**Robotic lawn mower for boundary-wire gardens**

**Who and why**
- Owners of our 20 V garden tools want a lawn of up to 800 m² kept short without their help.

**Must do**
- Cut 220 mm wide.
- Offer at least six cutting heights, from 30 mm or lower to 55 mm or higher, set without tools.
- Travel at 0.3 m/s or more, and climb 20°.
- Run 1.15 h on a charge at a mean draw of 69 W.
- Notice any obstacle that it runs into at full speed, forwards or backwards, and take no harm.

**Must fit**
- Our 20 V 4 Ah slide-on tool pack: 118 × 80 × 72 mm, with 30 mm of slide.
- Our dock: 21 V, 2.4 A. Its tongue is 72 mm wide over two side contacts, 146 mm above the ground.

**Size and mass**
- At most 670 × 430 × 270 mm.
- At most 10 kg with the pack.

**Environment and safety**
- Lives outdoors in sun, wet grass and rain: IPX4.
- IEC 60335-2-107. The blades stop within 2 s when either end is lifted, and a stop control sits on top.
- A 12 mm test finger must not reach the blades from behind.

**Business**
- 30,000 a year.
- Works cost of €150 or less, without pack and dock.
- We mould plastics and assemble garden tools. Our largest mould takes a part of 700 × 450 mm.
- The assembly line has powered screwdrivers and hand presses. It cannot weld plastics.

# The design

**What the lawn asks of the machine**

I design for 9 kg.

- Slope: 9 × 9.81 × sin 20° = 30 N, plus about 9 N of rolling drag in grass.
- Bump: ½ × 9 × 0.335² = 0.5 J at the chosen speed.
- Worst wheel load: the whole weight on one wheel, about 90 N.
- Energy: five cells in series × 3.6 V × 4 Ah = 72 Wh.

**Decisions**

1. **Two driven rear wheels and two front casters.** One driven axle with a steered front wheel needs a differential and a steering motor in place of the second drive. At a 315 mm wheelbase and 45° of lock it also turns on a radius of about 315 mm and must shunt at the wire. Two drives turn the mower about the middle of its axle.

2. **Wheels straight on the gearmotors.** A 200 mm wheel at 32 rpm gives 0.335 m/s. The slope needs 39 N × 0.1 m / 2 = 1.95 N·m a wheel. The bought brushless planetary units give 3 N·m rated and 6 peak, so no belt is needed. The wheel load acts 43 mm outside the gearbox face: 90 × 43 = 3,870 N·mm there, or 23 MPa in the 12 mm shaft. The gearbox's own two ball bearings carry it, and the supplier must confirm them for this load. The shaft ends in a hexagon, which drives a sintered steel insert in the wheel.

3. **Three swinging blades on a disc.** A rigid steel bar of 220 × 40 × 2 mm weighs 138 g and holds about 29 J at 3,100 rpm. A 2.5 g blade holds about 1.1 J and folds back from a stone. Each pulls on its pivot with about 24 N (0.0025 kg × 325² × 0.0925 m). The 50 W motor drives the disc directly: 50 / 325 = 0.15 N·m.

4. **Cutting height by a hand dial.** A lift motor needs its own gear, driver and cable; the cost aim rules it out. The motor sits in a cup 66 mm across, which slides in a guide 44 mm long. A six-start thread lifts it 40 mm in 280° of dial, in eight positions. So steep a thread can run back. The carrier and cutter, about 0.94 kg, turn it with 9.2 N × 51.4 mm / 2π = 75 N·mm. The sprung ball under the dial holds at least 7 N × 0.7 × 27 mm = 132 N·mm.

5. **A closed chassis under a floating shell.** A fixed body with a rubber bumper that gives 3 mm would meet the 0.5 J with a peak near 340 N, and would feel only what touches the strip. Four bought rubber buffers carry the whole shell at 12.7 N/mm together. Over 9 mm they take ½ × 12.7 × 9² = 514 N·mm, or 0.51 J, at 114 N. A magnet in the shell tells a Hall sensor through the closed cover. That sensor's board, in the nose, also carries the two coils that sense the boundary wire.

6. **Lift sensing at both ends.** The casters drop 8 mm when the nose rises. The rear posts stand on plungers that rise 6 mm with the tail handle. Each movement takes a magnet from a Hall switch and brakes the cutter. The lines are low to run, so a broken core also stops it. The stop button on top opens two normally closed switches, and either one cuts the supply of all three motors.

7. **Keeping fingers from the blades.** The blade circle starts 188 mm behind the nose. The shield's side walls reach 12 mm below the cut. Behind the cutter stands a comb of 17 teeth with gaps of 10 mm at most, so the 12 mm finger cannot pass between them. The comb ends 36 mm above the ground and 97 mm to each side of the middle. At the lowest cut the blades run 11 mm below it, 51 mm ahead of its rear edge, so a finger reaches them underneath; the way round it remains to be tested. The blade shield needs a rear guard that moves with the cut; its reach has to be worked out with the finger at all eight heights, and it may clog with wet grass. The model below still lacks this guard, and the tail skirt asked for further down; its release waits for both.

8. **A screwed and gasketed box.** The line cannot weld, and the boards need service. Tub and cover close with twelve screws on a 4.8 mm sponge cord in a 3 mm groove, squeezed by 38%. A membrane vents the box. Shaft seals and O-rings close the drives, and a bellows closes the cutter's opening.

9. **Pack from below, dock at the nose.** The pack rises into a 152 × 84 mm bay and slides 30 mm onto its shoe. Ribs let the hatch shut only when the pack is home. At the nose, each bronze leaf is pushed 1 mm aside by the dock's tongue and presses back with about 0.8 N, since its foot bends as well.

**Making the pieces at 30,000 a year**

- Injection moulded:
  - ASA for the shell, trim, dial, stop button and charging port, which live in the sun.
  - PP-GF30 for the tub, hatch, wheels, shield and handle.
  - PC-ABS for the cover, clear PC for the lid, PP for the skirt.
  - PA6-GF30 for the motor mounts, motor cup and cutter disc.
  - Acetal for the guide, drum and caster bushes.
- These shapes need draft, cored bosses and walls of about 2 to 3.5 mm. The shell is one piece and fits the largest mould.
- Moulded rubber: EPDM tyres, bellows and boots; silicone keys.
- Metal: blades and contacts are stamped, and the blades then hardened and ground. Caster stems are bent from 8 mm steel bar. The disc hub is turned from aluminium. The wheel inserts are sintered.
- Bought: gearmotors, cutter motor, pack shoe, display, 608 bearings, buffers, seals, magnets, connectors and screws. Most housing screws are of two thread-forming sizes, 3.9 and 2.9 mm.

**Wiring that moves**

- The cutter's leads hang in a loop for the 40 mm of height travel.
- The charging leads have slack for the shell's float and end in an M12 plug under the nose.
- One 280 mm lead joins cover and tub, so the cover can lie beside the tub while plugged in.

**Building and servicing it**

1. Fit inserts, bushes, charging inlet and pack shoe to the tub.
2. Screw in both gearmotors with their mounts and seals.
3. Fit bellows and guide, then the cutter carrier with its drum; screw the shield on from below.
4. Fit the casters, the boards and the harness.
5. Build up the cover with keys, panel board and stop button; close it on the gasket.
6. Fit dial, lid, shell posts and wheels, then the disc with its blades from below.
7. Snap on the finished shell, screw on the handle, and plug in the charging lead.
8. Slide in the pack and close the hatch.

Blades change from below. To lift off the shell, unplug the charging lead and remove the handle's two screws first.

**Check against the brief**

- 800 m²: to be tested. One charge passes over 0.22 × 0.335 × 3,600 × 1.04 = 276 m² without overlap, and recharging takes at least 1.7 h.
- Cutting width: met, 220 mm.
- Cutting heights: met, eight from 25 to 65 mm, for six from 30 to 55.
- Speed: met at 20 V, 0.335 m/s for 0.3. Below that, at the cells' nominal 18 V and down to 15 V when nearly empty, it has to be worked out from the motors' curve.
- 20° slope: torque met straight up, with 1.95 of 3 N·m. A wheel that has to push alone needs 3.9 N·m, within its peak of 6. Grip to be tested: with two thirds of the weight on the driven wheels, the tyres need a friction of about 0.7. If they slip, they need deeper lugs or more weight over them.
- 1.15 h: missed, 72 / 69 = 1.04 h. It takes a 5 Ah pack, which the buyer would have to agree to, or a mean draw of 62 W at most. The mean draw is to be tested.
- Obstacles: missed in reverse for those lower than the handle, 94 mm up, which meet the tub or a tyre and do not move the shell; otherwise to be tested. The shell needs a skirt at its tail that they meet first, with a slot under the handle for the hand; how low it can hang without grounding at the foot of a slope has to be worked out. At the nose the float takes the 0.5 J with almost nothing to spare, and the drives push on until they brake. Their rotors alone hold about 0.4 J each, so the shell can strike its ribs there too. In reverse the 5 mm of float takes only 0.16 J, and ribs on the shell take the rest. The peak load on these ribs has to be worked out; they may need rubber pads, or the shell more float.
- Pack: met, 118 + 30 = 148 mm by 80 in a bay that is still 149 × 81 mm at its roof. Dock: fit met, with contacts 146 mm up and 70 mm apart for the 72 mm tongue; contact to be tested.
- Size: met, about 600 × 384 × 242 mm of 670 × 430 × 270. Mass: met, 9.0 of 10 kg.
- IPX4 and outdoor life: to be tested.
- Safety: missed for the finger under the comb. Lift sensing at both ends, the stop button and the comb are there. The finger test beside the comb, the 2 s stop and the rest of the standard are to be tested.
- 30,000 a year: not shown yet. Moulded and stamped parts and bought drives suit it, but mould cycles and the line's pace have to be worked out.
- Mould size: met. The shell is about 600 × 378 mm, within 700 × 450.
- Assembly line: met for welding, as there is none. It needs two additions: heated tips on the hand presses for the eleven heat-set inserts, and a gluing station for six of the magnets, the display window, detent and rain pins.
- Cost: not costed, so the €150 is open until parts, bought units and assembly are added up. The hand dial, direct drives, shared tool pack and thread-forming screws serve it.

**Trade-offs I accept, and one I don't yet**

- The cut ends 82 mm inside the wheels' outer faces, so an edge strip stays long.
- The guide's 0.35 mm of play a side lets the nylon cup swell, and lets the blade tips tilt by about 1.8 mm.
- The plungers of the keypad and the stop pads stand only 0.2 mm over their switches once the cover squeezes the sealing beads. Keys and plungers are moulded 0.7 mm higher to allow for that squeeze. Without it the switches would be held down by 0.7 − 0.2 = 0.5 mm, and a start key held down could undo the stop button. First samples must show that no key stays pressed. This point I don't accept as it is: the tolerances of mat, switch and cover must be added up against the 0.2 mm, and the stop latch must ignore a key that is already down.

design.py (build123d, millimetres) builds the pieces and their assembly, and ends with product, the parts list, where each made piece names the folder of its shop programs. Its other words: bodies: what moves as one, the first standing still; joins: how the copies of a body hold; joints: a tree, each at 0 in the pose drawn; after: joints that move first; holds_by: the pair that keeps a setting, or hand, or load; lifted: off the floor for this move; flexible: thin and springy; stops: copies that meet at the end of a range; loops: pins that close a linkage; couples: gears, screws, belts and cables; followers: pushed along until they touch; rolls: how it runs on the floor; springs: their two ends; cables: drawn only; order: each copy with the way it comes from, and how far; show: about six seconds of the product at work; along: threaded on before the wire is fixed; flexes: a piece that bends as the hinge; bends: pressed aside as the other moves; yearly: how many are made in a year; spec: the ratings, loads, sizes and flows of such a product; lead: screwed in along its way; drives: what moves each axis; tools: tool points with their payload; unit: two parts of one bought reducer or screw. Part 1 of 4:

FILE: design.py
"""Robotic lawn mower, 20 V, 220 mm cut. The nose points to -y, the rear axle lies at y = 0."""

import math
from functools import cache

from build123d import *


# Mouldings and their screws
WALL = 3
BOSS_D, PILOT_D, CLEAR_D = 8, 3.1, 4.3  # for 3.9 mm thread-forming screws
SMALL_BOSS_D, SMALL_PILOT_D, SMALL_CLEAR_D = 6.2, 2.3, 3.2  # for 2.9 mm thread-forming screws
M4_CLEAR_D, INSERT_D, INSERT_LENGTH = 4.5, 5, 6  # heat-set inserts have the size of their holes here: their knurl is 0.4 larger, and melts its way in
MAGNET_D, MAGNET_HEIGHT = 8, 3
BOARD_THICK, BOARD_CORNER = 1.6, 3

# Shell: its crease lines, one row for each station from the nose round the left side to the tail.
# A row holds the rim (x, y), the wall's top, the ledge's root, the strip's foot and root, the brow, the shoulder, the crest, the deck line and the opening,
# then how far the station is blended at the rim and on the walls. A bare number lies that share of the way between the points before and after it.
SHELL_LINES = [
    ((0, -448), (0, -438, 85), 0.35, 0.68, (0, -428, 93), 0.8, (0, -409, 168), (0, -396, 176), (0, -330, 191), (0, -237, 207), 0, 0),
    ((46, -446), (47, -436, 84), 0.35, 0.68, (45, -427, 92), 0.8, (58, -407, 167), (42, -394, 175), (26, -328, 191), (22, -237, 207), 20, 8),
    ((82, -441), (82, -435, 67), 0.35, 0.68, (69, -422, 77), (71, -404, 147), (72, -396, 160), (58, -382, 173), (40, -322, 191), (38, -237, 207), 20, 8),
    ((127, -427), (125, -421, 68), 0.35, 0.68, (109, -405, 79), (108, -391, 133), (106, -384, 147), (70, -364, 177), (48, -310, 192), (47, -237, 206), 22, 18),
    ((161, -396), (157, -391, 71), 0.35, 0.68, (124, -394, 87), (123, -381, 128), (120, -375, 143), (76, -348, 179), (52, -296, 195), (52, -234, 206), 22, 12),
    ((168, -356), (154, -360, 125), 0.5, 0.75, (128, -362, 139), 0.5, (125, -359, 146), (79, -330, 182), (55, -278, 198), (54, -226, 207), 20, 9),
    ((173, -255), (161, -255, 143), (145, -247, 159), (142, -249, 162), (138, -250, 166), 0.5, (137, -250, 173), (88, -255, 195), (62, -232, 205), (56, -205, 210), 20, 9),
    ((177, -195), (172, -195, 94), (150, -180, 106), (146, -182, 174), (142, -183, 180), 0.5, (141, -183, 189), (96, -180, 205), (74, -172, 212), (60, -160, 215), 20, 9),
    ((181, -127), (177, -123, 98), (153, -126, 108), (151, -121, 185), (147, -121, 191), 0.5, (146, -119, 203), (104, -116, 215), (84, -114, 219), (65, -112, 221), 4, 3),
    ((189, -120), (186.5, -117, 101), (186, -116, 114), (185, -113, 160), (184.5, -109, 178), 0.5, (184, -101, 201), (146, -106, 219), (102, -98, 219), (66, -96, 222), 4, 5),
    ((189, -70), (186.5, -70, 101), (186, -70, 114), (185, -70, 160), (184.5, -70, 178), 0.5, (184, -72, 217), (150, -74, 228), (100, -72, 222), (67, -70, 224), 20, 20),
    ((185, -10), (184, -10, 101), (184, -10, 114), (183, -10, 160), (183, -10, 178), 0.5, (182, -10, 222), (156, -15, 233), (98, -18, 226), (70, -20, 227), 40, 40),
    ((183, 58), (182, 57, 104), (182, 56, 116), (181, 55, 162), (181, 54, 180), 0.5, (180, 48, 221), (156, 46, 234), (96, 38, 228), (72, 28, 228), 14, 14),
    ((178, 123), (177, 120, 104), (177, 118, 126), (176, 109, 160), (176, 103, 178), 0.5, (175, 84, 207), (149, 79, 222), (92, 68, 224), (71, 48, 227), 8, 8),
    ((125, 146), (124, 144, 104), (123, 143, 128), (121, 137, 166), (119, 129, 185), 0.5, (116, 108, 207), (106, 89, 219), (76, 74, 224), (60, 53, 227), 30, 30),
    ((55, 152), (55, 150, 104), (55, 149, 128), (54, 142, 170), (53, 134, 188), 0.5, (52, 113, 208), (50, 92, 221), (42, 76, 226), (34, 54, 228), 30, 30),
    ((0, 153), (0, 151, 104), (0, 150, 128), (0, 143, 170), (0, 135, 188), 0.5, (0, 114, 208), (0, 93, 221), (0, 76, 226), (0, 54, 228), 0, 0),
]
LINE_BLENDS = (0, 1, 1, 4, 4, 2.5, 2.5, 5, 3.5, 14, 30, 2.5, 0)  # rim, the bead's two edges, the nine lines above, the opening's lip
SHOULDER, DECK_LINE, LIP, PATCH_ENDS = 8, 10, 12, (2, 5, 7, 10, 13)
SHELL_WALL, BEAD_HEIGHT, BEAD_STEP, LIP_DEPTH = 3.2, 5, 1.8, 9
RIM_Y, RIM_Z, RIM_RISE = -117, 70, 0.045
ARCH_X = 158
ARCH = [(-114, 50), (-112, 101), (-106, 160), (-98, 187), (-88, 203), (-68, 212), (-10, 215), (44, 214), (68, 203), (88, 179), (104, 145), (110, 100), (111, 50)]
TAIL_Y, TAIL_Z = 60, 114  # the tail's lower edge
DIMPLES, DIMPLE, MARK_DEPTH = [(s * x, y) for x, y in ((85, -106), (88, -54), (90, -28)) for s in (1, -1)], (14, 6), 0.6
BONNET_CREASE = [(49, -244), (52, -244), (44.5, -318), (43.5, -318)]  # it runs out toward the nose
HANDLE_PLAN, HANDLE_DEPTH, HANDLE_SCREWS = [(94, 128), (94, 144), (55, 150)], 20, [(s * 70, 140) for s in (1, -1)]
TRIM_GAP, TRIM_THICK = 0.1, 2.5
TRIM_OUTLINE = [(0, -396), (39, -394), (51, -404), (72, -393), (104, -381), (118, -371), (123, -354), (135, -250), (139, -183), (144, -118), (100, -99), (87, -146), (95, -176), (86, -260), (76, -342), (64, -355), (0, -360)]
TRIM_SCREWS = [(0, -374, 170), *((s * x, y, z) for x, y, z in ((98, -350, 153), (110, -240, 174), (120, -135, 196)) for s in (1, -1))]  # x, y and the boss's end
SKIRT_Z, SKIRT_END, SKIRT_FLANGE = 36, -121, 17
SKIRT_SCREWS = [(s * x, y, z) for x, y, z in ((28, -429, 74), (137, -386, 74), (158, -222, 100), (163, -150, 82)) for s in (1, -1)]

# Charging port
PORT_Z, PORT_HEIGHT, PORT_TOP_HALF, PORT_FOOT_HALF, PORT_CORNER, PORT_WALL = 143, 40, 53, 44, 7, 3.2
PORT_FACE_Y, PORT_LEAN = -417, 14
PORT_WIDEST, PORT_BACK, PORT_EAR_Z = -400, -369, 146
PORT_SCREWS = [(s * 62, -386) for s in (1, -1)]
CONTACT_X, CONTACT_Z, CONTACT_SCREW_X, CONTACT_SEAT_Y = 35, 146, 24, -361
CONTACT_THICK, CONTACT_WIDTH, CONTACT_BEND, CONTACT_FOOT, CONTACT_LEG, CONTACT_TIP, CONTACT_FLARE = 0.5, 10, 1.5, 16, 28, 7, 30
CONTACT_TAB, RECEPTACLE_REACH, LEAD_D = (8, 4.8), 10, 2.2  # push-on tab 4.8 x 0.5 to DIN 46244, and 0.75 mm2 wire

# Drive wheels
AXLE_Z, WHEEL_X, WHEEL_WIDTH, WHEEL_TURN = 100, 150, 42, -6
TREAD_R, RIM_R, RING_R, BARREL_R, HUB_R = 94, 88, 76.5, 70, 24
SPOKES, SPOKE_WIDTH, SPOKE_FOOT, SPOKE_TOP = 6, 21, 20, 39
LUGS, LUG_THICK, LUG_ROW = 18, 5.5, 19
TYRE_GRIP, TYRE_HOOKS, TYRE_HOOK = 1.8, 6, (2.6, 8, 3)  # the tyre is moulded 2% under its rim, and hooks behind it: reach, width and thickness
HUB_CAP_D, HUB_CAP_TOP = 41, 39
HUB_FLOOR, HUB_END, CAP_SEAT_R, CAP_HOOK_R, CAP_HOOK_WIDTH, CAP_BARB, CAP_TAIL = 26, 8, 19.5, 19, 8, 0.6, 4
AXLE_D, AXLE_FLATS = 12, 10  # the shaft ends in a hexagon
HUB_BOSS_D, HUB_INSERT_FLATS, HUB_INSERT_FLANGE = 25.2, 16, (20, 3)
GEAR_FACE_X, GEAR_D, GEAR_LENGTH, MOTOR_LENGTH, GEAR_PILOT_D, GEAR_PCD, GEAR_RATIO = 128, 42, 48, 58, 22, 35, 150
MOUNT_X, MOUNT_SPIGOT, MOUNT_PITCH, MOUNT_THICK, MOUNT_FLANGE = 132, 48, 42.5, 3, 4
MOUNT_RING, MOUNT_GROOVE = (MOUNT_SPIGOT, 2), (2.8, 1.5)  # O-ring under the flange, and the width and depth of its groove

# Tub and cover
TUB_HALF, TUB_FRONT, TUB_REAR, TUB_CORNER, TUB_WALL, TUB_DRAFT = 116, -342, 122, 34, 3.5, 1.5
TUB_FLOOR, TROUGH_FLOOR, TROUGH_Y, TUB_TOP = 88, 54, -32, 137
FLANGE_WIDTH, GASKET_D, GASKET_OFFSET, GROOVE_WIDTH, GROOVE_DEPTH = 6.2, 4.8, 1.6, 5.2, 3
EAR_OFFSET, LIP_HEIGHT = 10, 12
RIM_SCREWS = [(s * x, y) for x, y in (*((TUB_HALF + EAR_OFFSET, y) for y in (-262, -170, -75, 55)), (58, TUB_FRONT - EAR_OFFSET), (52, TUB_REAR + EAR_OFFSET)) for s in (1, -1)]
GUARD_FINS, GUARD_PITCH, GUARD_LENGTH, GUARD_GATE = 17, 12, 36, 3.8  # the comb behind the cutter, as low as the skirt; the tub is gated on a pin in its middle tooth
GUARD_Y = TROUGH_Y + 7 + GUARD_LENGTH / 2
BAY_Y, BAY_WIDTH, BAY_LENGTH, BAY_CORNER, BAY_ROOF = 68, 152, 84, 5, 131
PACK, PACK_PLAY, PACK_SLIDE = (118, 80, 72), 0.4, 30  # the maker's ten-cell 20 V 4 Ah slide-on tool pack
PACK_TOWER, PACK_NOSE, LATCH_X, BLADE_PITCH = (44, 12), -44, 52, 7  # the tower's width and height; its nose and the latch's catch, from the pack's middle
RAIL_PLACES, RAIL = (-31, 27), (26, 52, 5)  # two pairs of rails: their middles, and their length, width over both and thickness
SHOE_THICK, SHOE_NECK, SHOE_NECK_X = 3, (10, 26, 11), -52
SHOE_SCREWS = [(x, s * 34) for x in RAIL_PLACES for s in (1, -1)]
PACK_X, PACK_Z = -PACK_SLIDE / 2, BAY_ROOF - SHOE_THICK - 0.2
HATCH_SCREWS = [(s * 90, BAY_Y + t * 30) for s in (1, -1) for t in (1, -1)]
HATCH_SEAL, HATCH_SEAL_OFFSET, HATCH_GROOVE = (3.6, 3.5), 4.2, 2.3  # the seal by its width and thickness
DECK_Z = TUB_TOP + WALL
CONSOLE_KNEE, CONSOLE_Z, PANEL_Z = 170, 196, 212
CONSOLE_PLAN = [(58, -242), (76, -110), (76, 116)]
PANEL_PLAN = [(54, -100), (63, -12), (64, 47)]
INLET_AT, VENT_AT = (0, -320), (0, -270)
INLET_D, INLET_SEAL, INLET_FLANGE, INLET_TAIL, INLET_MATE, PLUG_ELBOW, PLUG_ARM = 16, 1, 4, 15, 12, 17.5, 29  # M12 socket and angled plug to IEC 61076-2-101, for the charging leads
CLIP_SCREWS, CLIP_Z, CLIP_REACH = [(s * 101, -200) for s in (1, -1)], 102, 12

# Cutter and its height
CUTTER_Y, CUT_CIRCLE, CUT_LOW, CUT_HIGH, NOTCHES, NOTCH_SET = -150, 220, 25, 65, 8, 3
BLADES, BLADE_LENGTH, BLADE_WIDTH, BLADE_THICK, BLADE_EYE, BLADE_HOLE, BLADE_BEVEL = 3, 35, 18, 0.6, 8, 6.3, 20
PIVOT_R = CUT_CIRCLE / 2 - BLADE_LENGTH + BLADE_EYE
DISC_D, DISC_Z, PIVOT_SEAT = 186, 2, 1  # heights from the cutting plane
HUB_D, HUB_THICK, HUB_NECK_D, HUB_NECK, HUB_PILOT, HUB_SCREW_R, SET_SCREW_Z = 36, 10, 14, 6, 2, 12.5, 4
SHIELD_Z, SHIELD_TOP, SHIELD_LIP, SHIELD_FOOT = 19, 18, 11, -12  # under its middle, over its plate, and the edges ahead and at the sides
SHIELD_PLAN, SHIELD_WALL_HALF = [(50, -113), (120, -66), (120, 66), (50, 113)], 62
SPINDLE_D, SPINDLE_SHOULDER_D, SPINDLE_FLAT, CUTTER_MOTOR_D, CUTTER_MOTOR_LENGTH, CUTTER_PCD, CUTTER_PILOT_D = 8, 10, 3, 52, 44, 32, 16
MOTOR_SCREWS_AT, SHIELD_SCREWS_AT = 30, 90  # three of each, in the motor's six tapped holes
CUP_D, CUP_FLOOR, CUP_SPIGOT_D, CUP_EAR_R, CUP_EAR, CUP_SLOT, KEY_WIDTH, KEY_HEIGHT = 66, 3, 20, 38, 10, 12, 4, 2.6
COLLAR_D, COLLAR_TOP, GUIDE_FOOT, GUIDE_TOP, GUIDE_PLAY, GUIDE_SCREW_R = 102, 120, 97, 141, 0.35, 60  # the guide's play leaves room for the nylon cup to swell
BELLOWS_FLANGE, BELLOWS_SEAT, BELLOWS_FOLDS, BELLOWS_RADII, BELLOWS_WALL = 1.5, 1.2, 4, (40, 46.2), 1.8
MOTOR_RING, MOTOR_GROOVE = (44, 2), 1.5  # O-ring under the cutter motor's face, and the depth of its groove
GUIDE_Z = COLLAR_TOP + BELLOWS_SEAT
CUP_Z = SHIELD_Z + WALL
CUP_HEIGHT = GUIDE_TOP + 1 - CUT_LOW - CUP_Z
NUT_THICK, STARTS, THREAD_ROOT, THREAD_TIP, DRUM_Z, NECK_D, NECK_FLATS, NECK_TOP = 3, 6, 18.5, 21, 140, 20, 16, 207
ODD_START = 1.2  # one start is so much lower, and the drum enters the nut in one place only
DRUM_TOP = CUT_HIGH + CUP_Z + CUP_HEIGHT + NUT_THICK
NOTCH_ANGLE = 40
NOTCH_RISE = (CUT_HIGH - CUT_LOW) / (NOTCHES - 1)
TWIST = NOTCH_ANGLE / NOTCH_RISE  # degrees a millimetre
CUT_Z = CUT_LOW + NOTCH_SET * NOTCH_RISE
DIAL_D, DIAL_FOOT, DIAL_SEAT, DIAL_TOP, DIAL_FACETS, DIAL_ANGLE = 80, 197, 200, 217, 12, 110
POINTER = (44, 12, 1.2)
DETENT_R, DETENT_Z, DETENT_D, DETENT_LENGTH, DETENT_BALL, DETENT_STROKE, DETENT_FLANK = 27, 201, 6, 7, 5, 1.6, 55
DIAL_STOP_R, DIAL_LUG, DIAL_STOP = 33.6, 12, 7

# Casters
CASTERS = [(s * 85, -315) for s in (1, -1)]
CASTER_D, CASTER_WIDTH, CASTER_TRAIL, CASTER_SPAN, CASTER_DROP = 70, 34, 22, 28, 8
STEM_D, STEM_BEND, STEM_SIDE, STEM_ARM_Z, STEM_THREAD, PIN_D, STEM_PIN = 8, 10, 33, 78, 12, 3, 12
BEARING_D, BEARING_WIDTH, SHIM = 22, 7, 1  # 608-2RS bearings
BEARING_SEAT = BEARING_D - 0.2
BUSH_D, BUSH_LENGTH, BUSH_FLANGE, TOWER_FOOT, TOWER_TOP = 10, 6.5, (15, 1), 94, 119
BUSH_GRIP, BUSH_PLAY = 0.2, 0.4  # tight in the tower, half of it on each piece; and free on the stem, before the bush is pressed in

# Shell posts: rubber buffers 20 x 20 M6 with ball studs. The rear two stand on plungers that rise with the handle
FRONT_POSTS, REAR_POSTS = [(s * 70, -275) for s in (1, -1)], [(s * 95, BAY_Y) for s in (1, -1)]
POSTS = FRONT_POSTS + REAR_POSTS
WELL_D, WELL_FLOOR, PLUNGER_D, POST_CAP_PITCH, BOOT_GRIP = 20.6, 120, 13, 35, 0.55
WELL_RING, WELL_GROOVE = (21, 1.5), 1.2  # O-ring under the post cap, and the depth of its groove
BUFFER_Z, BUFFER_D, BUFFER_HEIGHT, BUFFER_PLATE, STUD_D, STUD_LENGTH, POST_INSERT = 148, 20, 20, 2, 6, 18, (7, 12)
BUFFER_TOP = BUFFER_Z + BUFFER_HEIGHT
BOOT_RADII, BOOT_FOLDS, BOOT_WALL, BOOT_LIP = (10.8, 14.1), 3, 1.3, (6.2, 1.5)  # the lip over the buffer by its inner radius and thickness
BOOT_BARB_R, BOOT_BEAD = 11.4, (13.5, 2.5)  # the barb on the post cap, and the boot's bead under it by its outer radius and height
BALL_Z, BALL_D, SOCKET_D, SOCKET_SEAT, SOCKET_PITCH = BUFFER_TOP + 12, 10, 16, 178.5, 24
POST_PIVOT = BUFFER_Z + 4  # a buffer bends about this height, and the four give 12.7 N a millimetre
SHELL_LIFT, SHELL_BUMP, SHELL_FLOAT = 6, 9, 5  # up at the rear posts; back from the nose, which takes up the mower's 0.5 J; and every other way
POST_SWAY = [round(math.degrees(math.asin(travel / (BALL_Z - POST_PIVOT))) - math.copysign(0.05, travel), 1) for travel in (-SHELL_BUMP, SHELL_FLOAT)]
LIFT_SPRING, LIFT_MAGNET = (17.6, 0.8), (6, 8)  # outer diameter and wire; diameter and length
LIFT_MAGNET_Z = BUFFER_Z - STUD_LENGTH - 0.5 - LIFT_MAGNET[1]
BUMP_AT, BUMP_MAGNET_Z = (0, CASTERS[0][1] + 4), 153
# Ribs under the shell that meet the console at the end of the float: the point that they meet, their lower edge, the way that they run from there, and their gap
SHELL_STOPS = [((s * x, y, z), 90 - s * (90 - angle), gap) for s in (1, -1) for x, y, z, angle, gap in (
    (24, -240.5, 181, -90, SHELL_BUMP), (40, 115.2, 158, 90, SHELL_FLOAT), (62.7, -195, 186, 0, SHELL_FLOAT), (74.2, 0, 186, 0, SHELL_FLOAT))]

# Lid, panel and stop button
LID_ROWS = [(-232, 46, 211), (-190, 49, 223), (-140, 52, 231), (-85, 55, 235), (-18, 58, 232)]  # y, half width, top
LID_FRONT, LID_REAR, LID_FOOT, LID_WALL, LID_OPEN = -226, -24, 202, 2.2, 100
HINGE_Y, HINGE_Z, HINGE_X, HINGE_LUG, HINGE_CHEEK, HINGE_PIN, STEP_Z = -212, 206, 30, 4.2, 2.2, 16, 190
LID_LIP_HALF, LID_LIP_Z = 20, 227
LID_PANEL, LID_PANEL_RISE = [(39, -212), (43, -135), (25, -98)], 1.2  # the raised panel over the dial
LID_MAGNET_AT, CATCH_AT = (43, -74), (-43, -74)
LID_STOP_Y = HINGE_Y + (LID_FRONT - HINGE_Y) * math.cos(math.radians(LID_OPEN)) + (HINGE_Z - LID_FOOT) * math.sin(math.radians(LID_OPEN))
STOP_Y, STOP_SIZE, STOP_TOP = 13, (96, 34), 242
STOP_FOOT, STOP_TRAVEL, STOP_SPRING_X, STOP_SPRING = 218, 6, 28, (8.6, 0.6)  # the spring by its outer diameter and wire
STOP_POST_D, STOP_SLOT = 8, (12, 8.3, 2)  # the cover's guide post, and the button's slot for it by length, width and corner
STOP_SWITCHES, STOP_PAD = [(s * 40, STOP_Y) for s in (1, -1)], (14, 14)
KEY_SINK = 0.7  # a key is moulded so much higher than it stands once the cover squeezes the bead round it
BEZEL_TOP, BEZEL_SCREW_X = 223.5, 58
DISPLAY_Y, DISPLAY, WINDOW = -80, (60, 28, 8), (62, 30, 1)
KEYS, KEY_PITCH, KEY_Y, KEY_D = 6, 14, -52, 9.5
KEYPAD, KEYPAD_BEAD = (KEYS * KEY_PITCH + 5, 17), 1
RAIN_PINS, RAIN_PIN_D, RAIN_PIN_LENGTH, CRIMP_LENGTH = [(s * 6, 41) for s in (1, -1)], 3, 14, 5

# Boards: size, height of the underside, and screws
MAIN_BOARD, MAIN_Y, MAIN_Z, MAIN_SCREWS = (132, 150), 13, 150, [(s * x, y) for x, y in ((59, -68), (60, 18), (50, 69)) for s in (1, -1)]
PANEL_BOARD, PANEL_BOARD_Y, PANEL_BOARD_Z, PANEL_SCREWS = (98, 116), -37, 199, [*((s * 43, y) for y in (-88, -36, -2) for s in (1, -1)), (0, -36)]
LOOP_BOARD, LOOP_Y, LOOP_Z, LOOP_COIL_X, LOOP_SCREWS = (186, 22), CASTERS[0][1], 141, 52, [(66, 0), (-66, 0)]  # it lies face down, over the casters' stems
HALL_BOARD, HALL_Z, HALL_SCREWS = (16, 58), WELL_FLOOR - WALL - 2 - BOARD_THICK, [(0, 16), (0, -16)]
PLUGS = {"motor": (16, 10, 17.5), "battery": (16, 9, 16.5), "charge": (8, 9, 16.5), "panel": (22, 5, 8), "loop": (16, 5, 8), "hall": (8, 5, 8), "rain": (6, 5, 8)}  # mated, over the board
MOTOR_PLUGS = [(42, -64), (-42, -64), (0, -64)]  # left wheel, right wheel, cutter
BATTERY_PLUG, CHARGE_PLUG, PANEL_PLUG, LOOP_PLUG = (-28, 68), (-44, 11), (22, 34), (48, 8)
HALL_PLUGS = [(54, -1), (-54, -1)]  # left and right rear lift
PANEL_BOARD_PLUG, RAIN_PLUG, HALL_BOARD_PLUG, LOOP_BOARD_PLUG = (PANEL_PLUG[0], -12), (0, 14), (0, -24), (37, 0)


def slope(degrees):
    return math.tan(math.radians(degrees))


def section(*corners, plane=Plane.XZ, radius=0):
    """A polygon to revolve or extrude; on the XZ plane its corners are (radius, height)."""
    with BuildSketch(plane) as sketch:
        face = Face(Wire.make_polygon(corners))
        add(face if face.normal_at().Z > 0 else Face(Wire.make_polygon(corners[::-1])))
        if radius:
            fillet(sketch.vertices(), radius)
    return sketch.sketch


def plate(width, length, radius, z, at=(0, 0), grow=0):
    """A level rectangle with round corners, grown all round."""
    with BuildSketch(Plane.XY.offset(z)) as sketch:
        with Locations(at):
            RectangleRounded(width + 2 * grow, length + 2 * grow, radius + grow)
    return sketch.sketch


def hexagon(flats, z):
    with BuildSketch(Plane.XY.offset(z)) as sketch:
        RegularPolygon(flats / 2, 6, major_radius=False)
    return sketch.sketch


def both_sides(half):
    """The corners of an outline that is symmetric in x, from those of its left half."""
    return [*((x, y) for x, y in half if x), *((-x, y) for x, y in reversed(half) if x)]


def peg(d, root, tip, draft=1.0, mode=Mode.ADD):
    """A drafted boss or pocket at each current location, d across at its tip."""
    radii = (d / 2 + abs(tip - root) * slope(draft), d / 2)
    with Locations((0, 0, (root + tip) / 2)):
        Cone(*(radii if tip > root else radii[::-1]), abs(tip - root), mode=mode)


def rod(d, start, end, mode=Mode.ADD):
    with Locations((0, 0, (start + end) / 2)):
        Cylinder(d / 2, abs(end - start), mode=mode)


def bore(d, start, end):
    rod(d, start, end, Mode.SUBTRACT)


def pilot(d, mouth, end):
    """A deep hole, drafted from its mouth."""
    peg(d - 2 * abs(end - mouth) * slope(0.6), mouth, end, 0.6, Mode.SUBTRACT)


def fin(start, end, thick, root, tip, draft=0.6, mode=Mode.ADD):
    """A drafted rib or slot along x at each current location, thick at its tip."""
    half, wide = thick / 2, abs(tip - root) * slope(draft)
    faces = [section((start - g, -half - g), (end + g, -half - g), (end + g, half + g), (start - g, half + g), plane=Plane.XY.offset(z)) for g, z in ((wide, root), (0, tip))]
    add(Solid.make_loft([f.faces()[0].outer_wire() for f in faces], ruled=True), mode=mode)


def lofted(*sketches):
    """The ruled solid through some outlines."""
    return Solid.make_loft([s.faces()[0].outer_wire() for s in sketches], ruled=True)


def around(radius, count, start=0):
    return [(radius * math.cos(a), radius * math.sin(a)) for a in (math.radians(start + 360 * k / count) for k in range(count))]


def zigzag(inner, outer, low, high, folds):
    return [((inner, outer)[k % 2], low + (high - low) * k / (2 * folds)) for k in range(2 * folds + 1)]


# The shell's skin


def rim_height(y):
    return RIM_Z + RIM_RISE * (y - RIM_Y)


def outward(points, k):
    """The level direction that points out of a half outline at its corner k."""
    if k in (0, len(points) - 1):
        return Vector(0, 1 if k else -1, 0)
    ways = [Vector(b[1] - a[1], a[0] - b[0], 0).normalized() for a, b in (points[k - 1:k + 1], points[k:k + 2])]
    return (ways[0] + ways[1]).normalized()


@cache
def shell_net():
    """The corners of the shell's facets, station by station, with the bead at the rim and the lip of the opening."""
    net = []
    for k, (rim, *lines, _, _) in enumerate(SHELL_LINES):
        foot, out = Vector(*rim, rim_height(rim[1])), outward([row[0] for row in SHELL_LINES], k)
        points = [foot, foot + Vector(0, 0, BEAD_HEIGHT) - out * 0.3, foot + Vector(0, 0, BEAD_HEIGHT + BEAD_STEP) - out * BEAD_STEP]
        for j, p in enumerate(lines):
            before, after = (next((Vector(q) for q in some if isinstance(q, tuple)), None) for some in (lines[j::-1], lines[j:]))
            points.append(before if isinstance(p, tuple) else before + (after - before) * p)
        net.append([*points, points[-1] - Vector(0, 0, LIP_DEPTH) - outward([row[-3][:2] for row in SHELL_LINES], k) * 1.2])
    return net


@cache
def sunk_net(depth):
    """The same corners, with every facet moved inward by depth."""
    net, moved = shell_net(), []
    flip = lambda row: [Vector(-p.X, p.Y, p.Z) for p in row]
    rows = [flip(net[1]), *net, flip(net[-2])]
    for before, row, after in zip(rows, rows[1:], rows[2:]):
        moved.append([])
        for j, p in enumerate(row):
            ups = [b - a for a, b in zip(row[max(j - 1, 0):j + 1], row[max(j, 1):j + 2])]
            normals = [along.cross(up).normalized() for along in (p - before[j], after[j] - p) for up in ups]
            mean = sum(normals, Vector()).normalized()
            q = p - mean * (depth * len(normals) / sum(mean.dot(n) for n in normals))
            moved[-1].append(Vector(q.X, q.Y, rim_height(q.Y) if j == 0 else p.Z if j == LIP else q.Z))
    return moved


def share(a, b, blend):
    return min(blend / (b - a).length, 0.44)


def crease_curve(points, line):
    """One crease line through the stations: straight between them, and blended at each."""
    sizes = [row[line] for row in shell_net()]
    blends = [row[-2] if line < 3 else row[-1] if line <= SHOULDER else 100 if line == DECK_LINE else max(row[-1], 14) for row in SHELL_LINES]
    spans = [[points[0]]]
    for k, (a, b) in enumerate(zip(points, points[1:])):
        first, last = (share(*sizes[k:k + 2], blends[i]) for i in (k, k + 1))
        start = Vector(b.X * 0.3, a.Y, a.Z) if k == 0 else a + (b - a) * first
        end = Vector(a.X * 0.3, b.Y, b.Z) if k == len(points) - 2 else b + (a - b) * last
        spans[-1].append(start)
        if k in PATCH_ENDS:
            spans[-1].append((start + end) / 2)
            spans.append([(start + end) / 2])
        spans[-1] += [end, b]
    return Wire([Edge.make_bspline(poles, [0, 0, *range(len(poles) - 1), *[len(poles) - 2] * 2], 2) for poles in spans])


@cache
def skin_curves(depth):
    """For each crease line, the curves at the start, the middle and the end of its blend."""
    net, curves = sunk_net(depth), []
    for j, blend in enumerate(LINE_BLENDS):
        rows = [[row[j] for row in net]]
        if blend:
            low, high = ([row[j] + (row[i] - row[j]) * share(size[j], size[i], blend) for row, size in zip(net, shell_net())] for i in (j - 1, j + 1))
            rows = [low, [(a + b * 2 + c) / 4 for a, b, c in zip(low, rows[0], high)], high]
        curves.append([crease_curve(row, j) for row in rows])
    return curves


def band(*curves):
    """A facet between two curves, or a blend through three."""
    if len(curves) == 2:
        return [Face.make_surface_from_curves(a, b) for a, b in zip(*(curve.edges() for curve in curves))]
    return list(Shell.make_loft(curves).faces())


def half_face(curve):
    return [Face(Wire([*curve.edges(), Edge.make_line(curve @ 1, curve @ 0)]))]


def skin_faces(depth, first=0, last=LIP):
    """The left half of the skin between two crease lines: facets and the blends between them."""
    curves = skin_curves(depth)[first:last + 1]
    return sum([band(a[-1], b[0]) for a, b in zip(curves, curves[1:])] + [band(*c) for c in curves[1:-1]], [])


def sewn(half, more=()):
    """The solid that a left half of faces, its mirror image and some more faces enclose."""
    return Solid(Shell([*half, *(face.mirror(Plane.YZ) for face in half), *more]))


def skin_edges(outer, inner, first=0, last=LIP):
    a, b = skin_curves(outer), skin_curves(inner)
    return band(a[first][-1], b[first][-1]) + band(a[last][0], b[last][0])


@cache
def under_skin(depth):
    """All the room under the skin from that depth on, closed at the rim and below the opening."""
    curves = skin_curves(depth)
    floor = crease_curve([Vector(row[LIP].X * 0.8, row[LIP].Y * 0.9, CONSOLE_Z - LIP_DEPTH) for row in sunk_net(depth)], LIP)
    return sewn(skin_faces(depth) + band(curves[LIP][0], floor) + half_face(floor) + half_face(curves[0][0]))


def lining(depth, bosses):
    """The skin at that depth, with bosses grown on it."""
    faces = (under_skin(depth) - bosses).faces()
    floor, rim = faces.filter_by(GeomType.PLANE).sort_by(SortBy.AREA)[-2:]
    return [face for face in faces if face != rim and not set(face.edges()) & set(floor.edges())]


def rim_body(top_inset, foot_inset, foot):
    """A body whose top follows the shell's rim, and whose foot is level."""
    rim = [row[0] for row in SHELL_LINES]
    top, low = ([Vector(*p) - outward(rim, k) * inset for k, p in enumerate(rim)] for inset in (top_inset, foot_inset))
    top, low = crease_curve([Vector(p.X, p.Y, rim_height(p.Y)) for p in top], 0), crease_curve([Vector(p.X, p.Y, foot) for p in low], 0)
    return sewn(band(low, top) + half_face(top) + half_face(low))


# Shell, trim, skirt and charging port


def port_outline(y, grow=0):
    """The port's rounded trapezium, square to y."""
    top, foot, half = PORT_TOP_HALF + grow, PORT_FOOT_HALF + grow, PORT_HEIGHT / 2 + grow
    return section((foot, PORT_Z - half), (top, PORT_Z + half), (-top, PORT_Z + half), (-foot, PORT_Z - half), plane=Plane.XZ.offset(-y), radius=PORT_CORNER + grow)


def port_window():
    mouth = port_outline(PORT_WIDEST - 80, 0.95).faces()[0]
    return extrude(-mouth, amount=80, taper=0.57, mode=Mode.PRIVATE)


def shell_reliefs():
    """The wheel arches and the raised tail."""
    with BuildPart() as reliefs:
        with BuildSketch(Plane.YZ.offset(ARCH_X), Plane.YZ.offset(-ARCH_X - 60)):
            with BuildLine():
                FilletPolyline(*ARCH, radius=30)
                Line(ARCH[-1], ARCH[0])
            make_face()
        extrude(amount=60)
        with Locations((0, TAIL_Y + 60, TAIL_Z - 40)):
            Box(440, 120, 80)
    return reliefs.part


def shell_marks():
    """The dimples beside the opening and the two creases of the bonnet."""
    with BuildPart() as marks:
        with BuildSketch(Plane.XY.offset(CONSOLE_Z - 10)):
            with Locations(*DIMPLES):
                SlotOverall(*DIMPLE, rotation=90)
            for s in (1, -1):
                add(section(*((s * x, y) for x, y in BONNET_CREASE), plane=Plane.XY))
        extrude(amount=50)
        add(under_skin(MARK_DEPTH), mode=Mode.SUBTRACT)
    return marks.part


@cache
def make_shell():
    with BuildPart() as bosses:
        with Locations(*POSTS):
            peg(SOCKET_D + 3.8, 240, SOCKET_SEAT, 0.6)
            with GridLocations(SOCKET_PITCH, 0, 2, 1):
                peg(SMALL_BOSS_D, 240, SOCKET_SEAT, 0.6)
                pilot(SMALL_PILOT_D, SOCKET_SEAT, SOCKET_SEAT + 20)
            peg(SOCKET_D - 1.2, SOCKET_SEAT, 240, 0.6, Mode.SUBTRACT)
        with Locations(*[Location((*p, 0), (0, 0, 90)) for p in HANDLE_SCREWS]):
            peg(BOSS_D - 0.4, 190, TAIL_Z - 1, 0.6)
            fin(0, 10, 2.4, 190, TAIL_Z - 1)
            pilot(PILOT_D, TAIL_Z - 1, TAIL_Z + 16)
        with Locations(BUMP_AT):
            peg(MAGNET_D + 3.4, 200, BUMP_MAGNET_Z, 0.6)
            peg(MAGNET_D - 2.2, BUMP_MAGNET_Z, 200, 0.6, Mode.SUBTRACT)
            bore(MAGNET_D + 0.1, BUMP_MAGNET_Z, BUMP_MAGNET_Z + MAGNET_HEIGHT)
        with Locations(*SKIRT_SCREWS, *[(*p, PORT_EAR_Z) for p in PORT_SCREWS]):
            peg(BOSS_D - 0.4, 45, 0, 0.6)
            pilot(PILOT_D, 0, 20)
        with Locations(*TRIM_SCREWS):
            peg(SMALL_BOSS_D + 4.6, 30, -WALL)
        for at, angle, gap in SHELL_STOPS:
            with Locations(Location(at, (0, 0, angle))):
                fin(gap, gap + 26, 1.4, 50, 0)
    with BuildPart() as shell:
        add(sewn(skin_faces(0) + skin_edges(0, SHELL_WALL), lining(SHELL_WALL, bosses.part)))
        with Locations(*TRIM_SCREWS):
            peg(SMALL_BOSS_D + 0.4, 30, 0, mode=Mode.SUBTRACT)
            bore(SMALL_CLEAR_D, -2 * WALL, 1)
        add(shell_reliefs(), mode=Mode.SUBTRACT)
        add(port_window(), mode=Mode.SUBTRACT)
        add(shell_marks(), mode=Mode.SUBTRACT)
    return shell.part


@cache
def make_handle():
    """Under the shell's tail. It raises the shell on the rear plungers until it meets the bosses of the tub's rim, and then carries the mower"""
    outline = section(*both_sides(HANDLE_PLAN), plane=Plane.XY.offset(TAIL_Z), radius=5)
    (x, front), *rear = HANDLE_PLAN
    pocket = lambda z, wall: section(*both_sides([(x - wall, front - 10), (x - wall, rear[0][1] - wall * 0.86), (rear[1][0], rear[1][1] - wall)]), plane=Plane.XY.offset(z), radius=2)
    with BuildPart() as handle:
        extrude(outline, amount=HANDLE_DEPTH, dir=(0, 0, -1), taper=1)
        add(lofted(pocket(TAIL_Z - HANDLE_DEPTH, WALL + 0.2), pocket(TAIL_Z - TUB_WALL, WALL + 0.5)), mode=Mode.SUBTRACT)
        with Locations(*HANDLE_SCREWS):
            bore(CLEAR_D, TAIL_Z - TUB_WALL, TAIL_Z)
    return handle.part


@cache
def make_trim():
    with BuildPart() as bosses:
        with Locations(*TRIM_SCREWS):
            peg(SMALL_BOSS_D, 30, 0)
            pilot(SMALL_PILOT_D, 0, 20)
    with BuildPart() as trim:
        add(sewn(skin_faces(-TRIM_GAP - TRIM_THICK) + skin_edges(-TRIM_GAP - TRIM_THICK, -TRIM_GAP), lining(-TRIM_GAP, bosses.part)))
        extrude(trim_plan(), amount=110, mode=Mode.INTERSECT)
    return trim.part


def trim_plan():
    half = TRIM_OUTLINE
    return section(*half[:-1], half[-1], *((-x, y) for x, y in half[-2:0:-1]), plane=Plane.XY.offset(130), radius=6)


def skirt_end():
    return section((SKIRT_END + 1, SKIRT_Z), (200, SKIRT_Z), (200, 100), (SKIRT_END - 1, 100), plane=Plane.YZ)


@cache
def make_skirt():
    with BuildPart() as skirt:
        add(rim_body(1, 5, SKIRT_Z))
        add(rim_body(1 + WALL, 5 + WALL, SKIRT_Z + WALL - 0.2).moved(Pos(0, 0, 0.2)), mode=Mode.SUBTRACT)
        add(rim_body(5 + SKIRT_FLANGE - 1, 5 + SKIRT_FLANGE, SKIRT_Z - 5), mode=Mode.SUBTRACT)
        extrude(skirt_end(), amount=200, both=True, mode=Mode.SUBTRACT)
        for x, y, joint in SKIRT_SCREWS:  # screw towers
            with Locations((x, y)):
                peg(12.4, SKIRT_Z, joint)
                peg(8.4, SKIRT_Z, joint - WALL, mode=Mode.SUBTRACT)
                bore(CLEAR_D, SKIRT_Z, joint)
    return skirt.part


@cache
def make_port():
    front = PORT_WIDEST - 26
    with BuildPart() as port:
        loft([port_outline(front, -0.3), port_outline(PORT_WIDEST), port_outline(PORT_BACK, -2)], ruled=True)
        for x, y in PORT_SCREWS:  # ears
            with Locations(Plane(origin=(x, 0, PORT_EAR_Z - 1.5), x_dir=(x, 0, 0), z_dir=(0, 1, 0))):
                fin(-14, 7, 2.85, PORT_WIDEST, y + 7)
            with BuildSketch(Plane.XY.offset(PORT_EAR_Z - 4)):
                with Locations((x, y + 10)):
                    SlotCenterToCenter(20, CLEAR_D, rotation=90)
            extrude(amount=5, mode=Mode.SUBTRACT)
        loft([port_outline(front, 1.2 - PORT_WALL), port_outline(PORT_WIDEST, -PORT_WALL), port_outline(PORT_BACK - WALL, -PORT_WALL - 1.8)], ruled=True, mode=Mode.SUBTRACT)
        split(bisect_by=Plane(origin=(0, PORT_FACE_Y, PORT_Z), z_dir=(0, 1, -slope(PORT_LEAN))))
        for s in (1, -1):  # seats and slots of the contacts
            with Locations(Plane(origin=(0, 0, CONTACT_Z), x_dir=(s, 0, 0), z_dir=(0, 1, 0))):
                with Locations((CONTACT_SCREW_X, 0)):
                    peg(SMALL_BOSS_D, PORT_BACK, CONTACT_SEAT_Y)
                    bore(SMALL_PILOT_D, PORT_BACK - 1.5, CONTACT_SEAT_Y)
                fin(CONTACT_X - 0.5, CONTACT_X + 6, CONTACT_WIDTH + 0.3, PORT_BACK - 4, PORT_BACK + 1, 1, Mode.SUBTRACT)
    return port.part


@cache
def make_contact():
    """A leaf with its foot on z = 0 and its screw at the origin. The screw carries no current: the lead is pushed onto the tab."""
    leg, half, flare = CONTACT_X - CONTACT_SCREW_X, CONTACT_THICK / 2, math.radians(CONTACT_FLARE)
    with BuildPart() as contact:
        with BuildLine(Plane.XZ) as path:
            FilletPolyline((leg - CONTACT_FOOT, half), (leg + half, half), (leg + half, -CONTACT_LEG),
                           (leg + half + CONTACT_TIP * math.sin(flare), -CONTACT_LEG - CONTACT_TIP * math.cos(flare)), radius=CONTACT_BEND + half)
        with BuildSketch(Plane.YZ.offset(leg - CONTACT_FOOT)):
            with Locations((0, half)):
                Rectangle(CONTACT_WIDTH, CONTACT_THICK)
        sweep(path=path.line)
        with Locations((leg - CONTACT_FOOT, 0)):
            Box(*CONTACT_TAB, CONTACT_THICK, align=(Align.MAX, Align.CENTER, Align.MIN))
        bore(SMALL_CLEAR_D, -1, 1)
    return contact.part


# Drive wheels: z points outward from the wheel's inner face


def spoke(inset):
    """One spoke along x, or the hollow behind it."""
    shapes = []
    for r, top, width in ((HUB_R - 4, SPOKE_TOP - 3, SPOKE_WIDTH - 1), (BARREL_R + 1.5, SPOKE_TOP, SPOKE_WIDTH)):
        half = width / 2 - inset
        with BuildSketch(Plane.YZ.offset(r)) as shape:
            Polygon((-half, SPOKE_FOOT), (half, SPOKE_FOOT), (half - 2, top - inset), (2 - half, top - inset), align=None)
            fillet(shape.vertices().group_by(Axis.Y)[-1], 6.5 - inset)
        shapes.append(shape.sketch)
    return lofted(*shapes)


def hub_insert_body():
    with BuildPart() as body:
        extrude(hexagon(HUB_INSERT_FLATS, HUB_END), amount=HUB_FLOOR - HUB_END)
        rod(HUB_INSERT_FLANGE[0], HUB_END, HUB_END + HUB_INSERT_FLANGE[1])
    return body.part


@cache
def make_hub_insert():
    """The wheel is moulded round it, and the wheel's screw clamps it against the shaft's shoulder"""
    with BuildPart() as insert:
        add(hub_insert_body())
        extrude(hexagon(AXLE_FLATS + 0.08, HUB_END), amount=HUB_FLOOR - HUB_END, mode=Mode.SUBTRACT)
    return insert.part


@cache
def make_wheel():
    top, seat = WHEEL_WIDTH, HUB_CAP_TOP - 2
    between = revolve(section((CAP_SEAT_R + 3, SPOKE_FOOT), (BARREL_R - 0.1, SPOKE_FOOT), (BARREL_R - 0.4, top), (CAP_SEAT_R + 3.4, top)), Axis.Z)
    with BuildPart() as wheel:
        with PolarLocations(0, SPOKES):  # ribs in the rim
            fin(BARREL_R + 2, RIM_R - 2, 1.6, top - 3, SPOKE_FOOT)
        revolve(section((0, 0), (RIM_R, 0), (RIM_R - 1, top - 10), (BARREL_R + 3, top - 3), (0, top - 3)), Axis.Z, mode=Mode.INTERSECT)
        revolve(section((RIM_R, 0), (RIM_R - 0.6, top - 9), (RING_R, top - 3), (RING_R - 0.2, top - 0.6), (RING_R - 0.8, top), (BARREL_R + 2, top), (BARREL_R + 0.6, top - 1.6), (BARREL_R, SPOKE_FOOT),
                        (BARREL_R + 2.4, SPOKE_FOOT), (BARREL_R + 3.1, top - 4.2), (RIM_R - 3.4, top - 10.8), (RIM_R - 2.6, 0)), Axis.Z)
        with PolarLocations(0, SPOKES):
            add(spoke(0))
        peg(2 * HUB_R - 2, SPOKE_FOOT, seat, 1)
        with PolarLocations(0, SPOKES):
            add(spoke(WALL) & between, mode=Mode.SUBTRACT)
            with Locations(Location((47, 0, SPOKE_TOP - 1.2), (0, -3.3, 0))):  # the groove along each spoke
                fin(-17, 17, 1.6, 1, -0.9, 35, Mode.SUBTRACT)
        peg(2 * CAP_SEAT_R + 1.4, SPOKE_FOOT, HUB_FLOOR - WALL, 2, Mode.SUBTRACT)
        peg(HUB_BOSS_D, HUB_FLOOR - 2, 0, 0.6)
        peg(HUB_INSERT_FLANGE[0], 0, HUB_END, 0.6, Mode.SUBTRACT)
        with PolarLocations(0, SPOKES):  # ribs at the hub
            fin(HUB_BOSS_D / 2 - 1, CAP_SEAT_R + 2, 1.8, HUB_FLOOR - 2, SPOKE_FOOT)
        with PolarLocations(0, LUGS, 180 / LUGS):  # keys for the tyre
            fin(RIM_R - 1, RIM_R + 1, 2, 0, top - 12)
        peg(2 * CAP_SEAT_R + 0.1, seat, HUB_FLOOR, mode=Mode.SUBTRACT)
        with PolarLocations(CAP_HOOK_R - 1.1, 2, 90):  # slots for the cap's hooks
            with Locations((0, 0, HUB_FLOOR - WALL / 2)):
                Box(2.2, CAP_HOOK_WIDTH + 0.4, WALL, mode=Mode.SUBTRACT)
        add(hub_insert_body(), mode=Mode.SUBTRACT)
    return wheel.part


@cache
def make_tyre():
    top = WHEEL_WIDTH
    outer_lug = section((TREAD_R - 1, LUG_ROW), (AXLE_Z, LUG_ROW), (AXLE_Z - 0.4, top - 9), (AXLE_Z - 3, top - 4.5), (TREAD_R - 7, top - 2), (TREAD_R - 9, top - 4), (TREAD_R - 2, top - 9))
    inner_lug = section((TREAD_R - 1, 0), (AXLE_Z - 2, 0), (AXLE_Z - 0.3, 3), (AXLE_Z, LUG_ROW), (TREAD_R - 1, LUG_ROW))
    reach, width, thick = TYRE_HOOK
    tip = RIM_R - TYRE_GRIP - reach
    hook = extrude(section((tip, 0), (tip, -thick / 2), (tip + reach, -thick), (TREAD_R - 3, -thick), (TREAD_R - 1.4, 0)), amount=width / 2, both=True)
    with BuildPart() as tyre:
        revolve(section((RIM_R - TYRE_GRIP, 0), (TREAD_R - 0.6, 0), (TREAD_R, LUG_ROW), (TREAD_R - 0.6, top - 9), (TREAD_R - 3, top - 5.5), (RING_R + 3, top - 1), (RING_R, top - 1), (RING_R, top - 3), (RIM_R - 0.6 - TYRE_GRIP, top - 8)), Axis.Z)
        for lug, start in ((outer_lug, 0), (inner_lug, 180 / LUGS)):
            bar = extrude(lug, amount=LUG_THICK / 2, both=True, mode=Mode.PRIVATE)
            with PolarLocations(0, LUGS, start - WHEEL_TURN):
                add(bar)
        with PolarLocations(0, LUGS, 180 / LUGS):
            fin(RIM_R - 4, RIM_R + 1, 2, 0, top - 12, mode=Mode.SUBTRACT)
        with PolarLocations(0, TYRE_HOOKS):
            add(hook)
    return tyre.part


@cache
def make_hub_cap():
    """The hooks' tails stand out behind the hub, where a screwdriver between the spokes presses them free."""
    r, top, seat, catch, hook = HUB_CAP_D / 2, HUB_CAP_TOP, HUB_CAP_TOP - 2, HUB_FLOOR - WALL, CAP_HOOK_R
    tail = SPOKE_FOOT - CAP_TAIL
    spigot = revolve(section((CAP_SEAT_R - 1.3, seat), (CAP_SEAT_R - 1.1, seat - 3), (CAP_SEAT_R - 0.2, seat - 3), (CAP_SEAT_R + 0.1, seat), plane=Plane.XZ.rotated((0, 0, -50))), Axis.Z, 100)
    leg = section((hook - 1.5, seat), (hook - 1.2, tail), (hook - 0.2, tail), (hook - 0.1, catch - 3), (hook + CAP_BARB, catch - 0.5), (hook + CAP_BARB, catch), (hook, catch), (hook, seat), plane=Plane.YZ)
    leg = extrude(leg, amount=CAP_HOOK_WIDTH / 2, both=True)
    with BuildPart() as cap:
        revolve(section((0, top), (r - 0.8, top - 0.2), (r - 0.03, top - 1), (r, seat), (0, seat)), Axis.Z)
        with PolarLocations(0, 2):
            add([spigot, leg])
    return cap.part


# Lid, dial and stop button


def lid_body(inset):
    shapes = []
    for y, half, top in LID_ROWS:
        half, top = half - inset, top - inset
        with BuildSketch(Plane.XZ.offset(-y)) as shape:
            Polygon((-half - 0.8, CONSOLE_Z - 6), (half + 0.8, CONSOLE_Z - 6), (half - 0.2, top - 7 + inset / 2), (half - 13, top), (13 - half, top), (0.2 - half, top - 7 + inset / 2), align=None)
            fillet(shape.vertices().filter_by(lambda v: v.Y > CONSOLE_Z), 5 - inset)
        shapes.append(shape.sketch)
    with BuildPart() as body:
        loft(shapes)
        front, rear = LID_FRONT + inset, LID_REAR - inset
        extrude(section((front - 0.6, CONSOLE_Z - 4), (rear + 1, CONSOLE_Z - 4), (rear - 0.6, 228 - inset / 2), (rear - 11, 240 - inset / 2), (front + 1.6, 240), plane=Plane.YZ), amount=70, both=True, mode=Mode.INTERSECT)
        with BuildSketch(Plane.XY.offset(LID_FOOT)) as panel:
            add(section(*both_sides(LID_PANEL), plane=Plane.XY, radius=6))
            offset(amount=0.5 - inset)
        add(body.part.moved(Pos(0, 0, LID_PANEL_RISE)) & extrude(panel.sketch, amount=40, taper=1, mode=Mode.PRIVATE))
    return body.part


def under_lid():
    """The room under the lid's lower edge."""
    edge = [(10, PANEL_Z), (PANEL_PLAN[0][1] - 8, PANEL_Z), (HINGE_Y + 12, LID_FOOT), (-260, LID_FOOT)]
    return extrude(section((-260, 170), (10, 170), *edge, plane=Plane.YZ), amount=90, both=True, mode=Mode.PRIVATE)

@cache
def make_lid():
    with BuildPart() as hollow:
        add(lid_body(LID_WALL))
        with Locations(LID_MAGNET_AT, CATCH_AT):
            peg(MAGNET_D + 3, 236, PANEL_Z + 1, mode=Mode.SUBTRACT)
            peg(MAGNET_D - 1.6, PANEL_Z + 1, 231)
            rod(MAGNET_D + 0.1, PANEL_Z, PANEL_Z + 1 + MAGNET_HEIGHT)
        with Locations(*[Location((s * HINGE_X, HINGE_Y, 0), (0, 0, 90)) for s in (1, -1)]), GridLocations(0, HINGE_LUG + HINGE_CHEEK + 0.7, 1, 2):  # hinge cheeks
            fin(LID_FRONT - HINGE_Y - 2, 6, HINGE_CHEEK, HINGE_Z + 14, LID_FOOT - 2, mode=Mode.SUBTRACT)
    with BuildPart() as lid:
        add(lid_body(0))
        with Locations((0, LID_REAR - 2, LID_LIP_Z)):  # finger lip
            fin(-LID_LIP_HALF, LID_LIP_HALF, 12, 0, 2, 10)
        add(hollow.part, mode=Mode.SUBTRACT)
        add(under_lid(), mode=Mode.SUBTRACT)
        with Locations(Plane(origin=(0, HINGE_Y, HINGE_Z), z_dir=(1, 0, 0))):
            bore(PIN_D + 0.25, -60, 60)
    return lid.part


def dial_outline(d, z):
    with BuildSketch(Plane.XY.offset(z)) as sketch:
        RegularPolygon(d / 2, DIAL_FACETS, major_radius=False, rotation=180 / DIAL_FACETS)
        fillet(sketch.vertices(), d / 4)
    return sketch.sketch


@cache
def make_dial():
    """The pointer lies along +x."""
    top, r, track = DIAL_TOP, DIAL_D / 2, DETENT_Z + 0.3
    with BuildPart() as dial:
        loft([dial_outline(DIAL_D, DIAL_FOOT), dial_outline(DIAL_D - 2, top - 5), dial_outline(DIAL_D - 12, top)], ruled=True)
        revolve(section((0, DIAL_FOOT), (r - 2.2, DIAL_FOOT), (r - 3.2, top - 6), (r - 7, top - 2.8), (0, top - 2.8)), Axis.Z, mode=Mode.SUBTRACT)
        revolve(section((DETENT_R - 1.1, track), (DETENT_R + 1.1, track), (DETENT_R + 1.3, top - 2), (DETENT_R - 1.3, top - 2)), Axis.Z)  # detent track
        apex = DETENT_Z + DETENT_STROKE - DETENT_BALL / 2 + DETENT_BALL / 2 / math.sin(math.radians(DETENT_FLANK))
        vee = section((0, apex), (-3 * slope(DETENT_FLANK), apex - 3), (3 * slope(DETENT_FLANK), apex - 3), plane=Plane.YZ.offset(DETENT_R))
        vee = extrude(vee, amount=3, both=True, mode=Mode.PRIVATE)
        with PolarLocations(0, NOTCHES, 90 - DIAL_ANGLE - NOTCH_SET * NOTCH_ANGLE, NOTCHES * NOTCH_ANGLE):
            add(vee, mode=Mode.SUBTRACT)
        with Locations(Location((DIAL_STOP_R, 0, 0), (0, 0, 90))):  # stop lug, tied to the wall
            fin(-DIAL_LUG / 2, DIAL_LUG / 2, 1.8, top - 2.6, DIAL_FOOT)
        with GridLocations(0, DIAL_LUG - 3, 1, 2):
            fin(DIAL_STOP_R, r - 2.2, 1.2, top - 4.6, DIAL_FOOT)
        loft([neck_section(DIAL_SEAT, 2.4), neck_section(top - 2, 2.6)])
        loft([neck_section(DIAL_SEAT, 0.06), neck_section(NECK_TOP, -0.02)], mode=Mode.SUBTRACT)
        loft([neck_section(NECK_TOP + WALL, -0.3), neck_section(top, -0.1)], mode=Mode.SUBTRACT)
        extrude(pointer_outline(top - POINTER[2], 0.1), amount=POINTER[2], mode=Mode.SUBTRACT)
        bore(CLEAR_D, NECK_TOP, top)
    return dial.part


def neck_section(z, play=0):
    with BuildSketch(Plane.XY.offset(z)) as sketch:
        Circle(NECK_D / 2 + play)
        with Locations((NECK_FLATS - NECK_D / 2 + play + 5, 0)):
            Rectangle(10, NECK_D + 2, mode=Mode.SUBTRACT)
    return sketch.sketch


def pointer_corners():
    length, width, _ = POINTER
    side = [(-length / 2, width / 2), (-12, width / 2), (-6, NECK_D / 2 + 1), (6, NECK_D / 2 + 1), (12, width / 2), (length / 2 - 4, width / 2)]
    return [*((x, -y) for x, y in side), (length / 2 + 2, 0), *reversed(side)]


def pointer_outline(z, play=0):
    with BuildSketch(Plane.XY.offset(z)) as sketch:
        Polygon(*pointer_corners(), align=None)
        if play:
            offset(amount=play)
    return sketch.sketch


@cache
def make_pointer():
    """A soft plug over the dial's screw, which a fingernail lifts out."""
    seat = DIAL_TOP - POINTER[2]
    with BuildPart() as pointer:
        extrude(pointer_outline(seat), amount=POINTER[2])
        extrude(neck_section(seat, 0.15) - neck_section(seat, -1.7), amount=3, dir=(0, 0, -1))
    return pointer.part


@cache
def make_stop_button():
    outline = lambda z, grow: plate(*STOP_SIZE, 8, z, grow=grow)
    top, foot = STOP_TOP, STOP_FOOT
    with BuildPart() as button:
        loft([outline(foot, 0.3), outline(top - 6, 0), outline(top - 1, -4), outline(top, -6.5)], ruled=True)
        loft([outline(foot, 2.2), outline(foot + WALL, 2.1)], ruled=True)  # flange under the bezel
        loft([outline(foot, -1.9), outline(top - 7, -2.3), outline(top - WALL, -6)], ruled=True, mode=Mode.SUBTRACT)
        with Locations((STOP_SPRING_X, 0), (-STOP_SPRING_X, 0)):  # spring sleeves
            peg(13, top - 2, foot + 4, 0.6)
            peg(9.6, foot + 4, top - WALL, 0.6, Mode.SUBTRACT)
        # guide sleeve: the button slides square across its width, and may still rock along its length onto either switch
        loft([plate(*STOP_SLOT, foot, grow=1.6), plate(*STOP_SLOT, top - 2, grow=1.85)], ruled=True)
        loft([plate(*STOP_SLOT, foot, grow=0.2), plate(*STOP_SLOT, top - WALL)], ruled=True, mode=Mode.SUBTRACT)
        with Locations(*[(x, 0) for x, _ in STOP_SWITCHES]):  # pins that open the two switches in the last 2 mm
            peg(6, top - 2, foot, 0.6)
            peg(2.6, foot, top - WALL, 0.6, Mode.SUBTRACT)
    return button.part


@cache
def make_bezel():
    outline = lambda z, grow: plate(*STOP_SIZE, 8, z, grow=grow)
    with BuildPart() as bezel:
        loft([outline(PANEL_Z, 5), outline(BEZEL_TOP - 1.5, 4.7), outline(BEZEL_TOP, 3.2)], ruled=True)
        extrude(plate(2 * BEZEL_SCREW_X + 9, 10, 4.9, PANEL_Z), amount=WALL)
        loft([outline(PANEL_Z, 2.7), outline(STOP_FOOT + WALL, 2.5)], ruled=True, mode=Mode.SUBTRACT)
        extrude(outline(PANEL_Z, 0.5), amount=BEZEL_TOP - PANEL_Z, mode=Mode.SUBTRACT)
        with Locations((BEZEL_SCREW_X, 0), (-BEZEL_SCREW_X, 0)):
            bore(SMALL_CLEAR_D, PANEL_Z, BEZEL_TOP)
    return bezel.part




def tub_outline(z, grow=0):
    return plate(2 * TUB_HALF, TUB_REAR - TUB_FRONT, TUB_CORNER, z, (0, (TUB_FRONT + TUB_REAR) / 2), grow)


def tub_body(inset):
    """The stepped basin: shallow over the cutter, deep round the gearmotors and the battery."""
    rim = TUB_TOP - 7
    with BuildPart() as body:
        extrude(tub_outline(TUB_TOP, (TUB_TOP - rim) * slope(TUB_DRAFT) - inset), amount=TUB_TOP - TROUGH_FLOOR - inset, dir=(0, 0, -1), taper=TUB_DRAFT)
        step = section((-400, 0), (TROUGH_Y + inset + 2, 0), (TROUGH_Y + inset - 0.6, TUB_FLOOR + inset), (-400, TUB_FLOOR + inset), plane=Plane.YZ)
        extrude(step, amount=200, both=True, mode=Mode.SUBTRACT)
        level = [e for e in body.edges() if e.center().Z < TUB_FLOOR + inset + 0.1 and abs((e @ 0).Z - (e @ 1).Z) < 0.01]
        fillet([e for e in level if abs(e.center().X) > 1 or abs(e.center().Y - TROUGH_Y) > 9], 4.5 - inset)
    return body.part


def bay_outline(z, grow=0):
    return plate(BAY_WIDTH, BAY_LENGTH, BAY_CORNER, z, (0, BAY_Y), grow - (z - TROUGH_FLOOR) * slope(1))


def side_plane(side, x):
    """Square to the axle, with z outward and x up."""
    return Plane(origin=(side * x, 0, AXLE_Z), x_dir=(0, 0, 1), z_dir=(side, 0, 0))


def ear_places():
    """At each rim screw, with x pointing away from the tub."""
    return [Location((x, y, 0), (0, 0, 90 - math.copysign(90, x) if abs(x) > TUB_HALF else math.copysign(90, y))) for x, y in RIM_SCREWS]


def ear_outline(z):
    with BuildSketch(Plane.XY.offset(z)) as ears:
        with Locations(*ear_places()):
            Circle(5.2)
            Rectangle(5, 10.4, align=(Align.MAX, Align.CENTER))
    return ears.sketch


def board_tower(foot, top):
    """A board's boss on a tower that is cored from under the tub."""
    peg(9.6, foot + TUB_WALL - 1, top - 9)
    peg(SMALL_BOSS_D, top - 10, top)
    peg(5.4, foot, top - 11.5, mode=Mode.SUBTRACT)
    bore(SMALL_PILOT_D, top - 9, top)
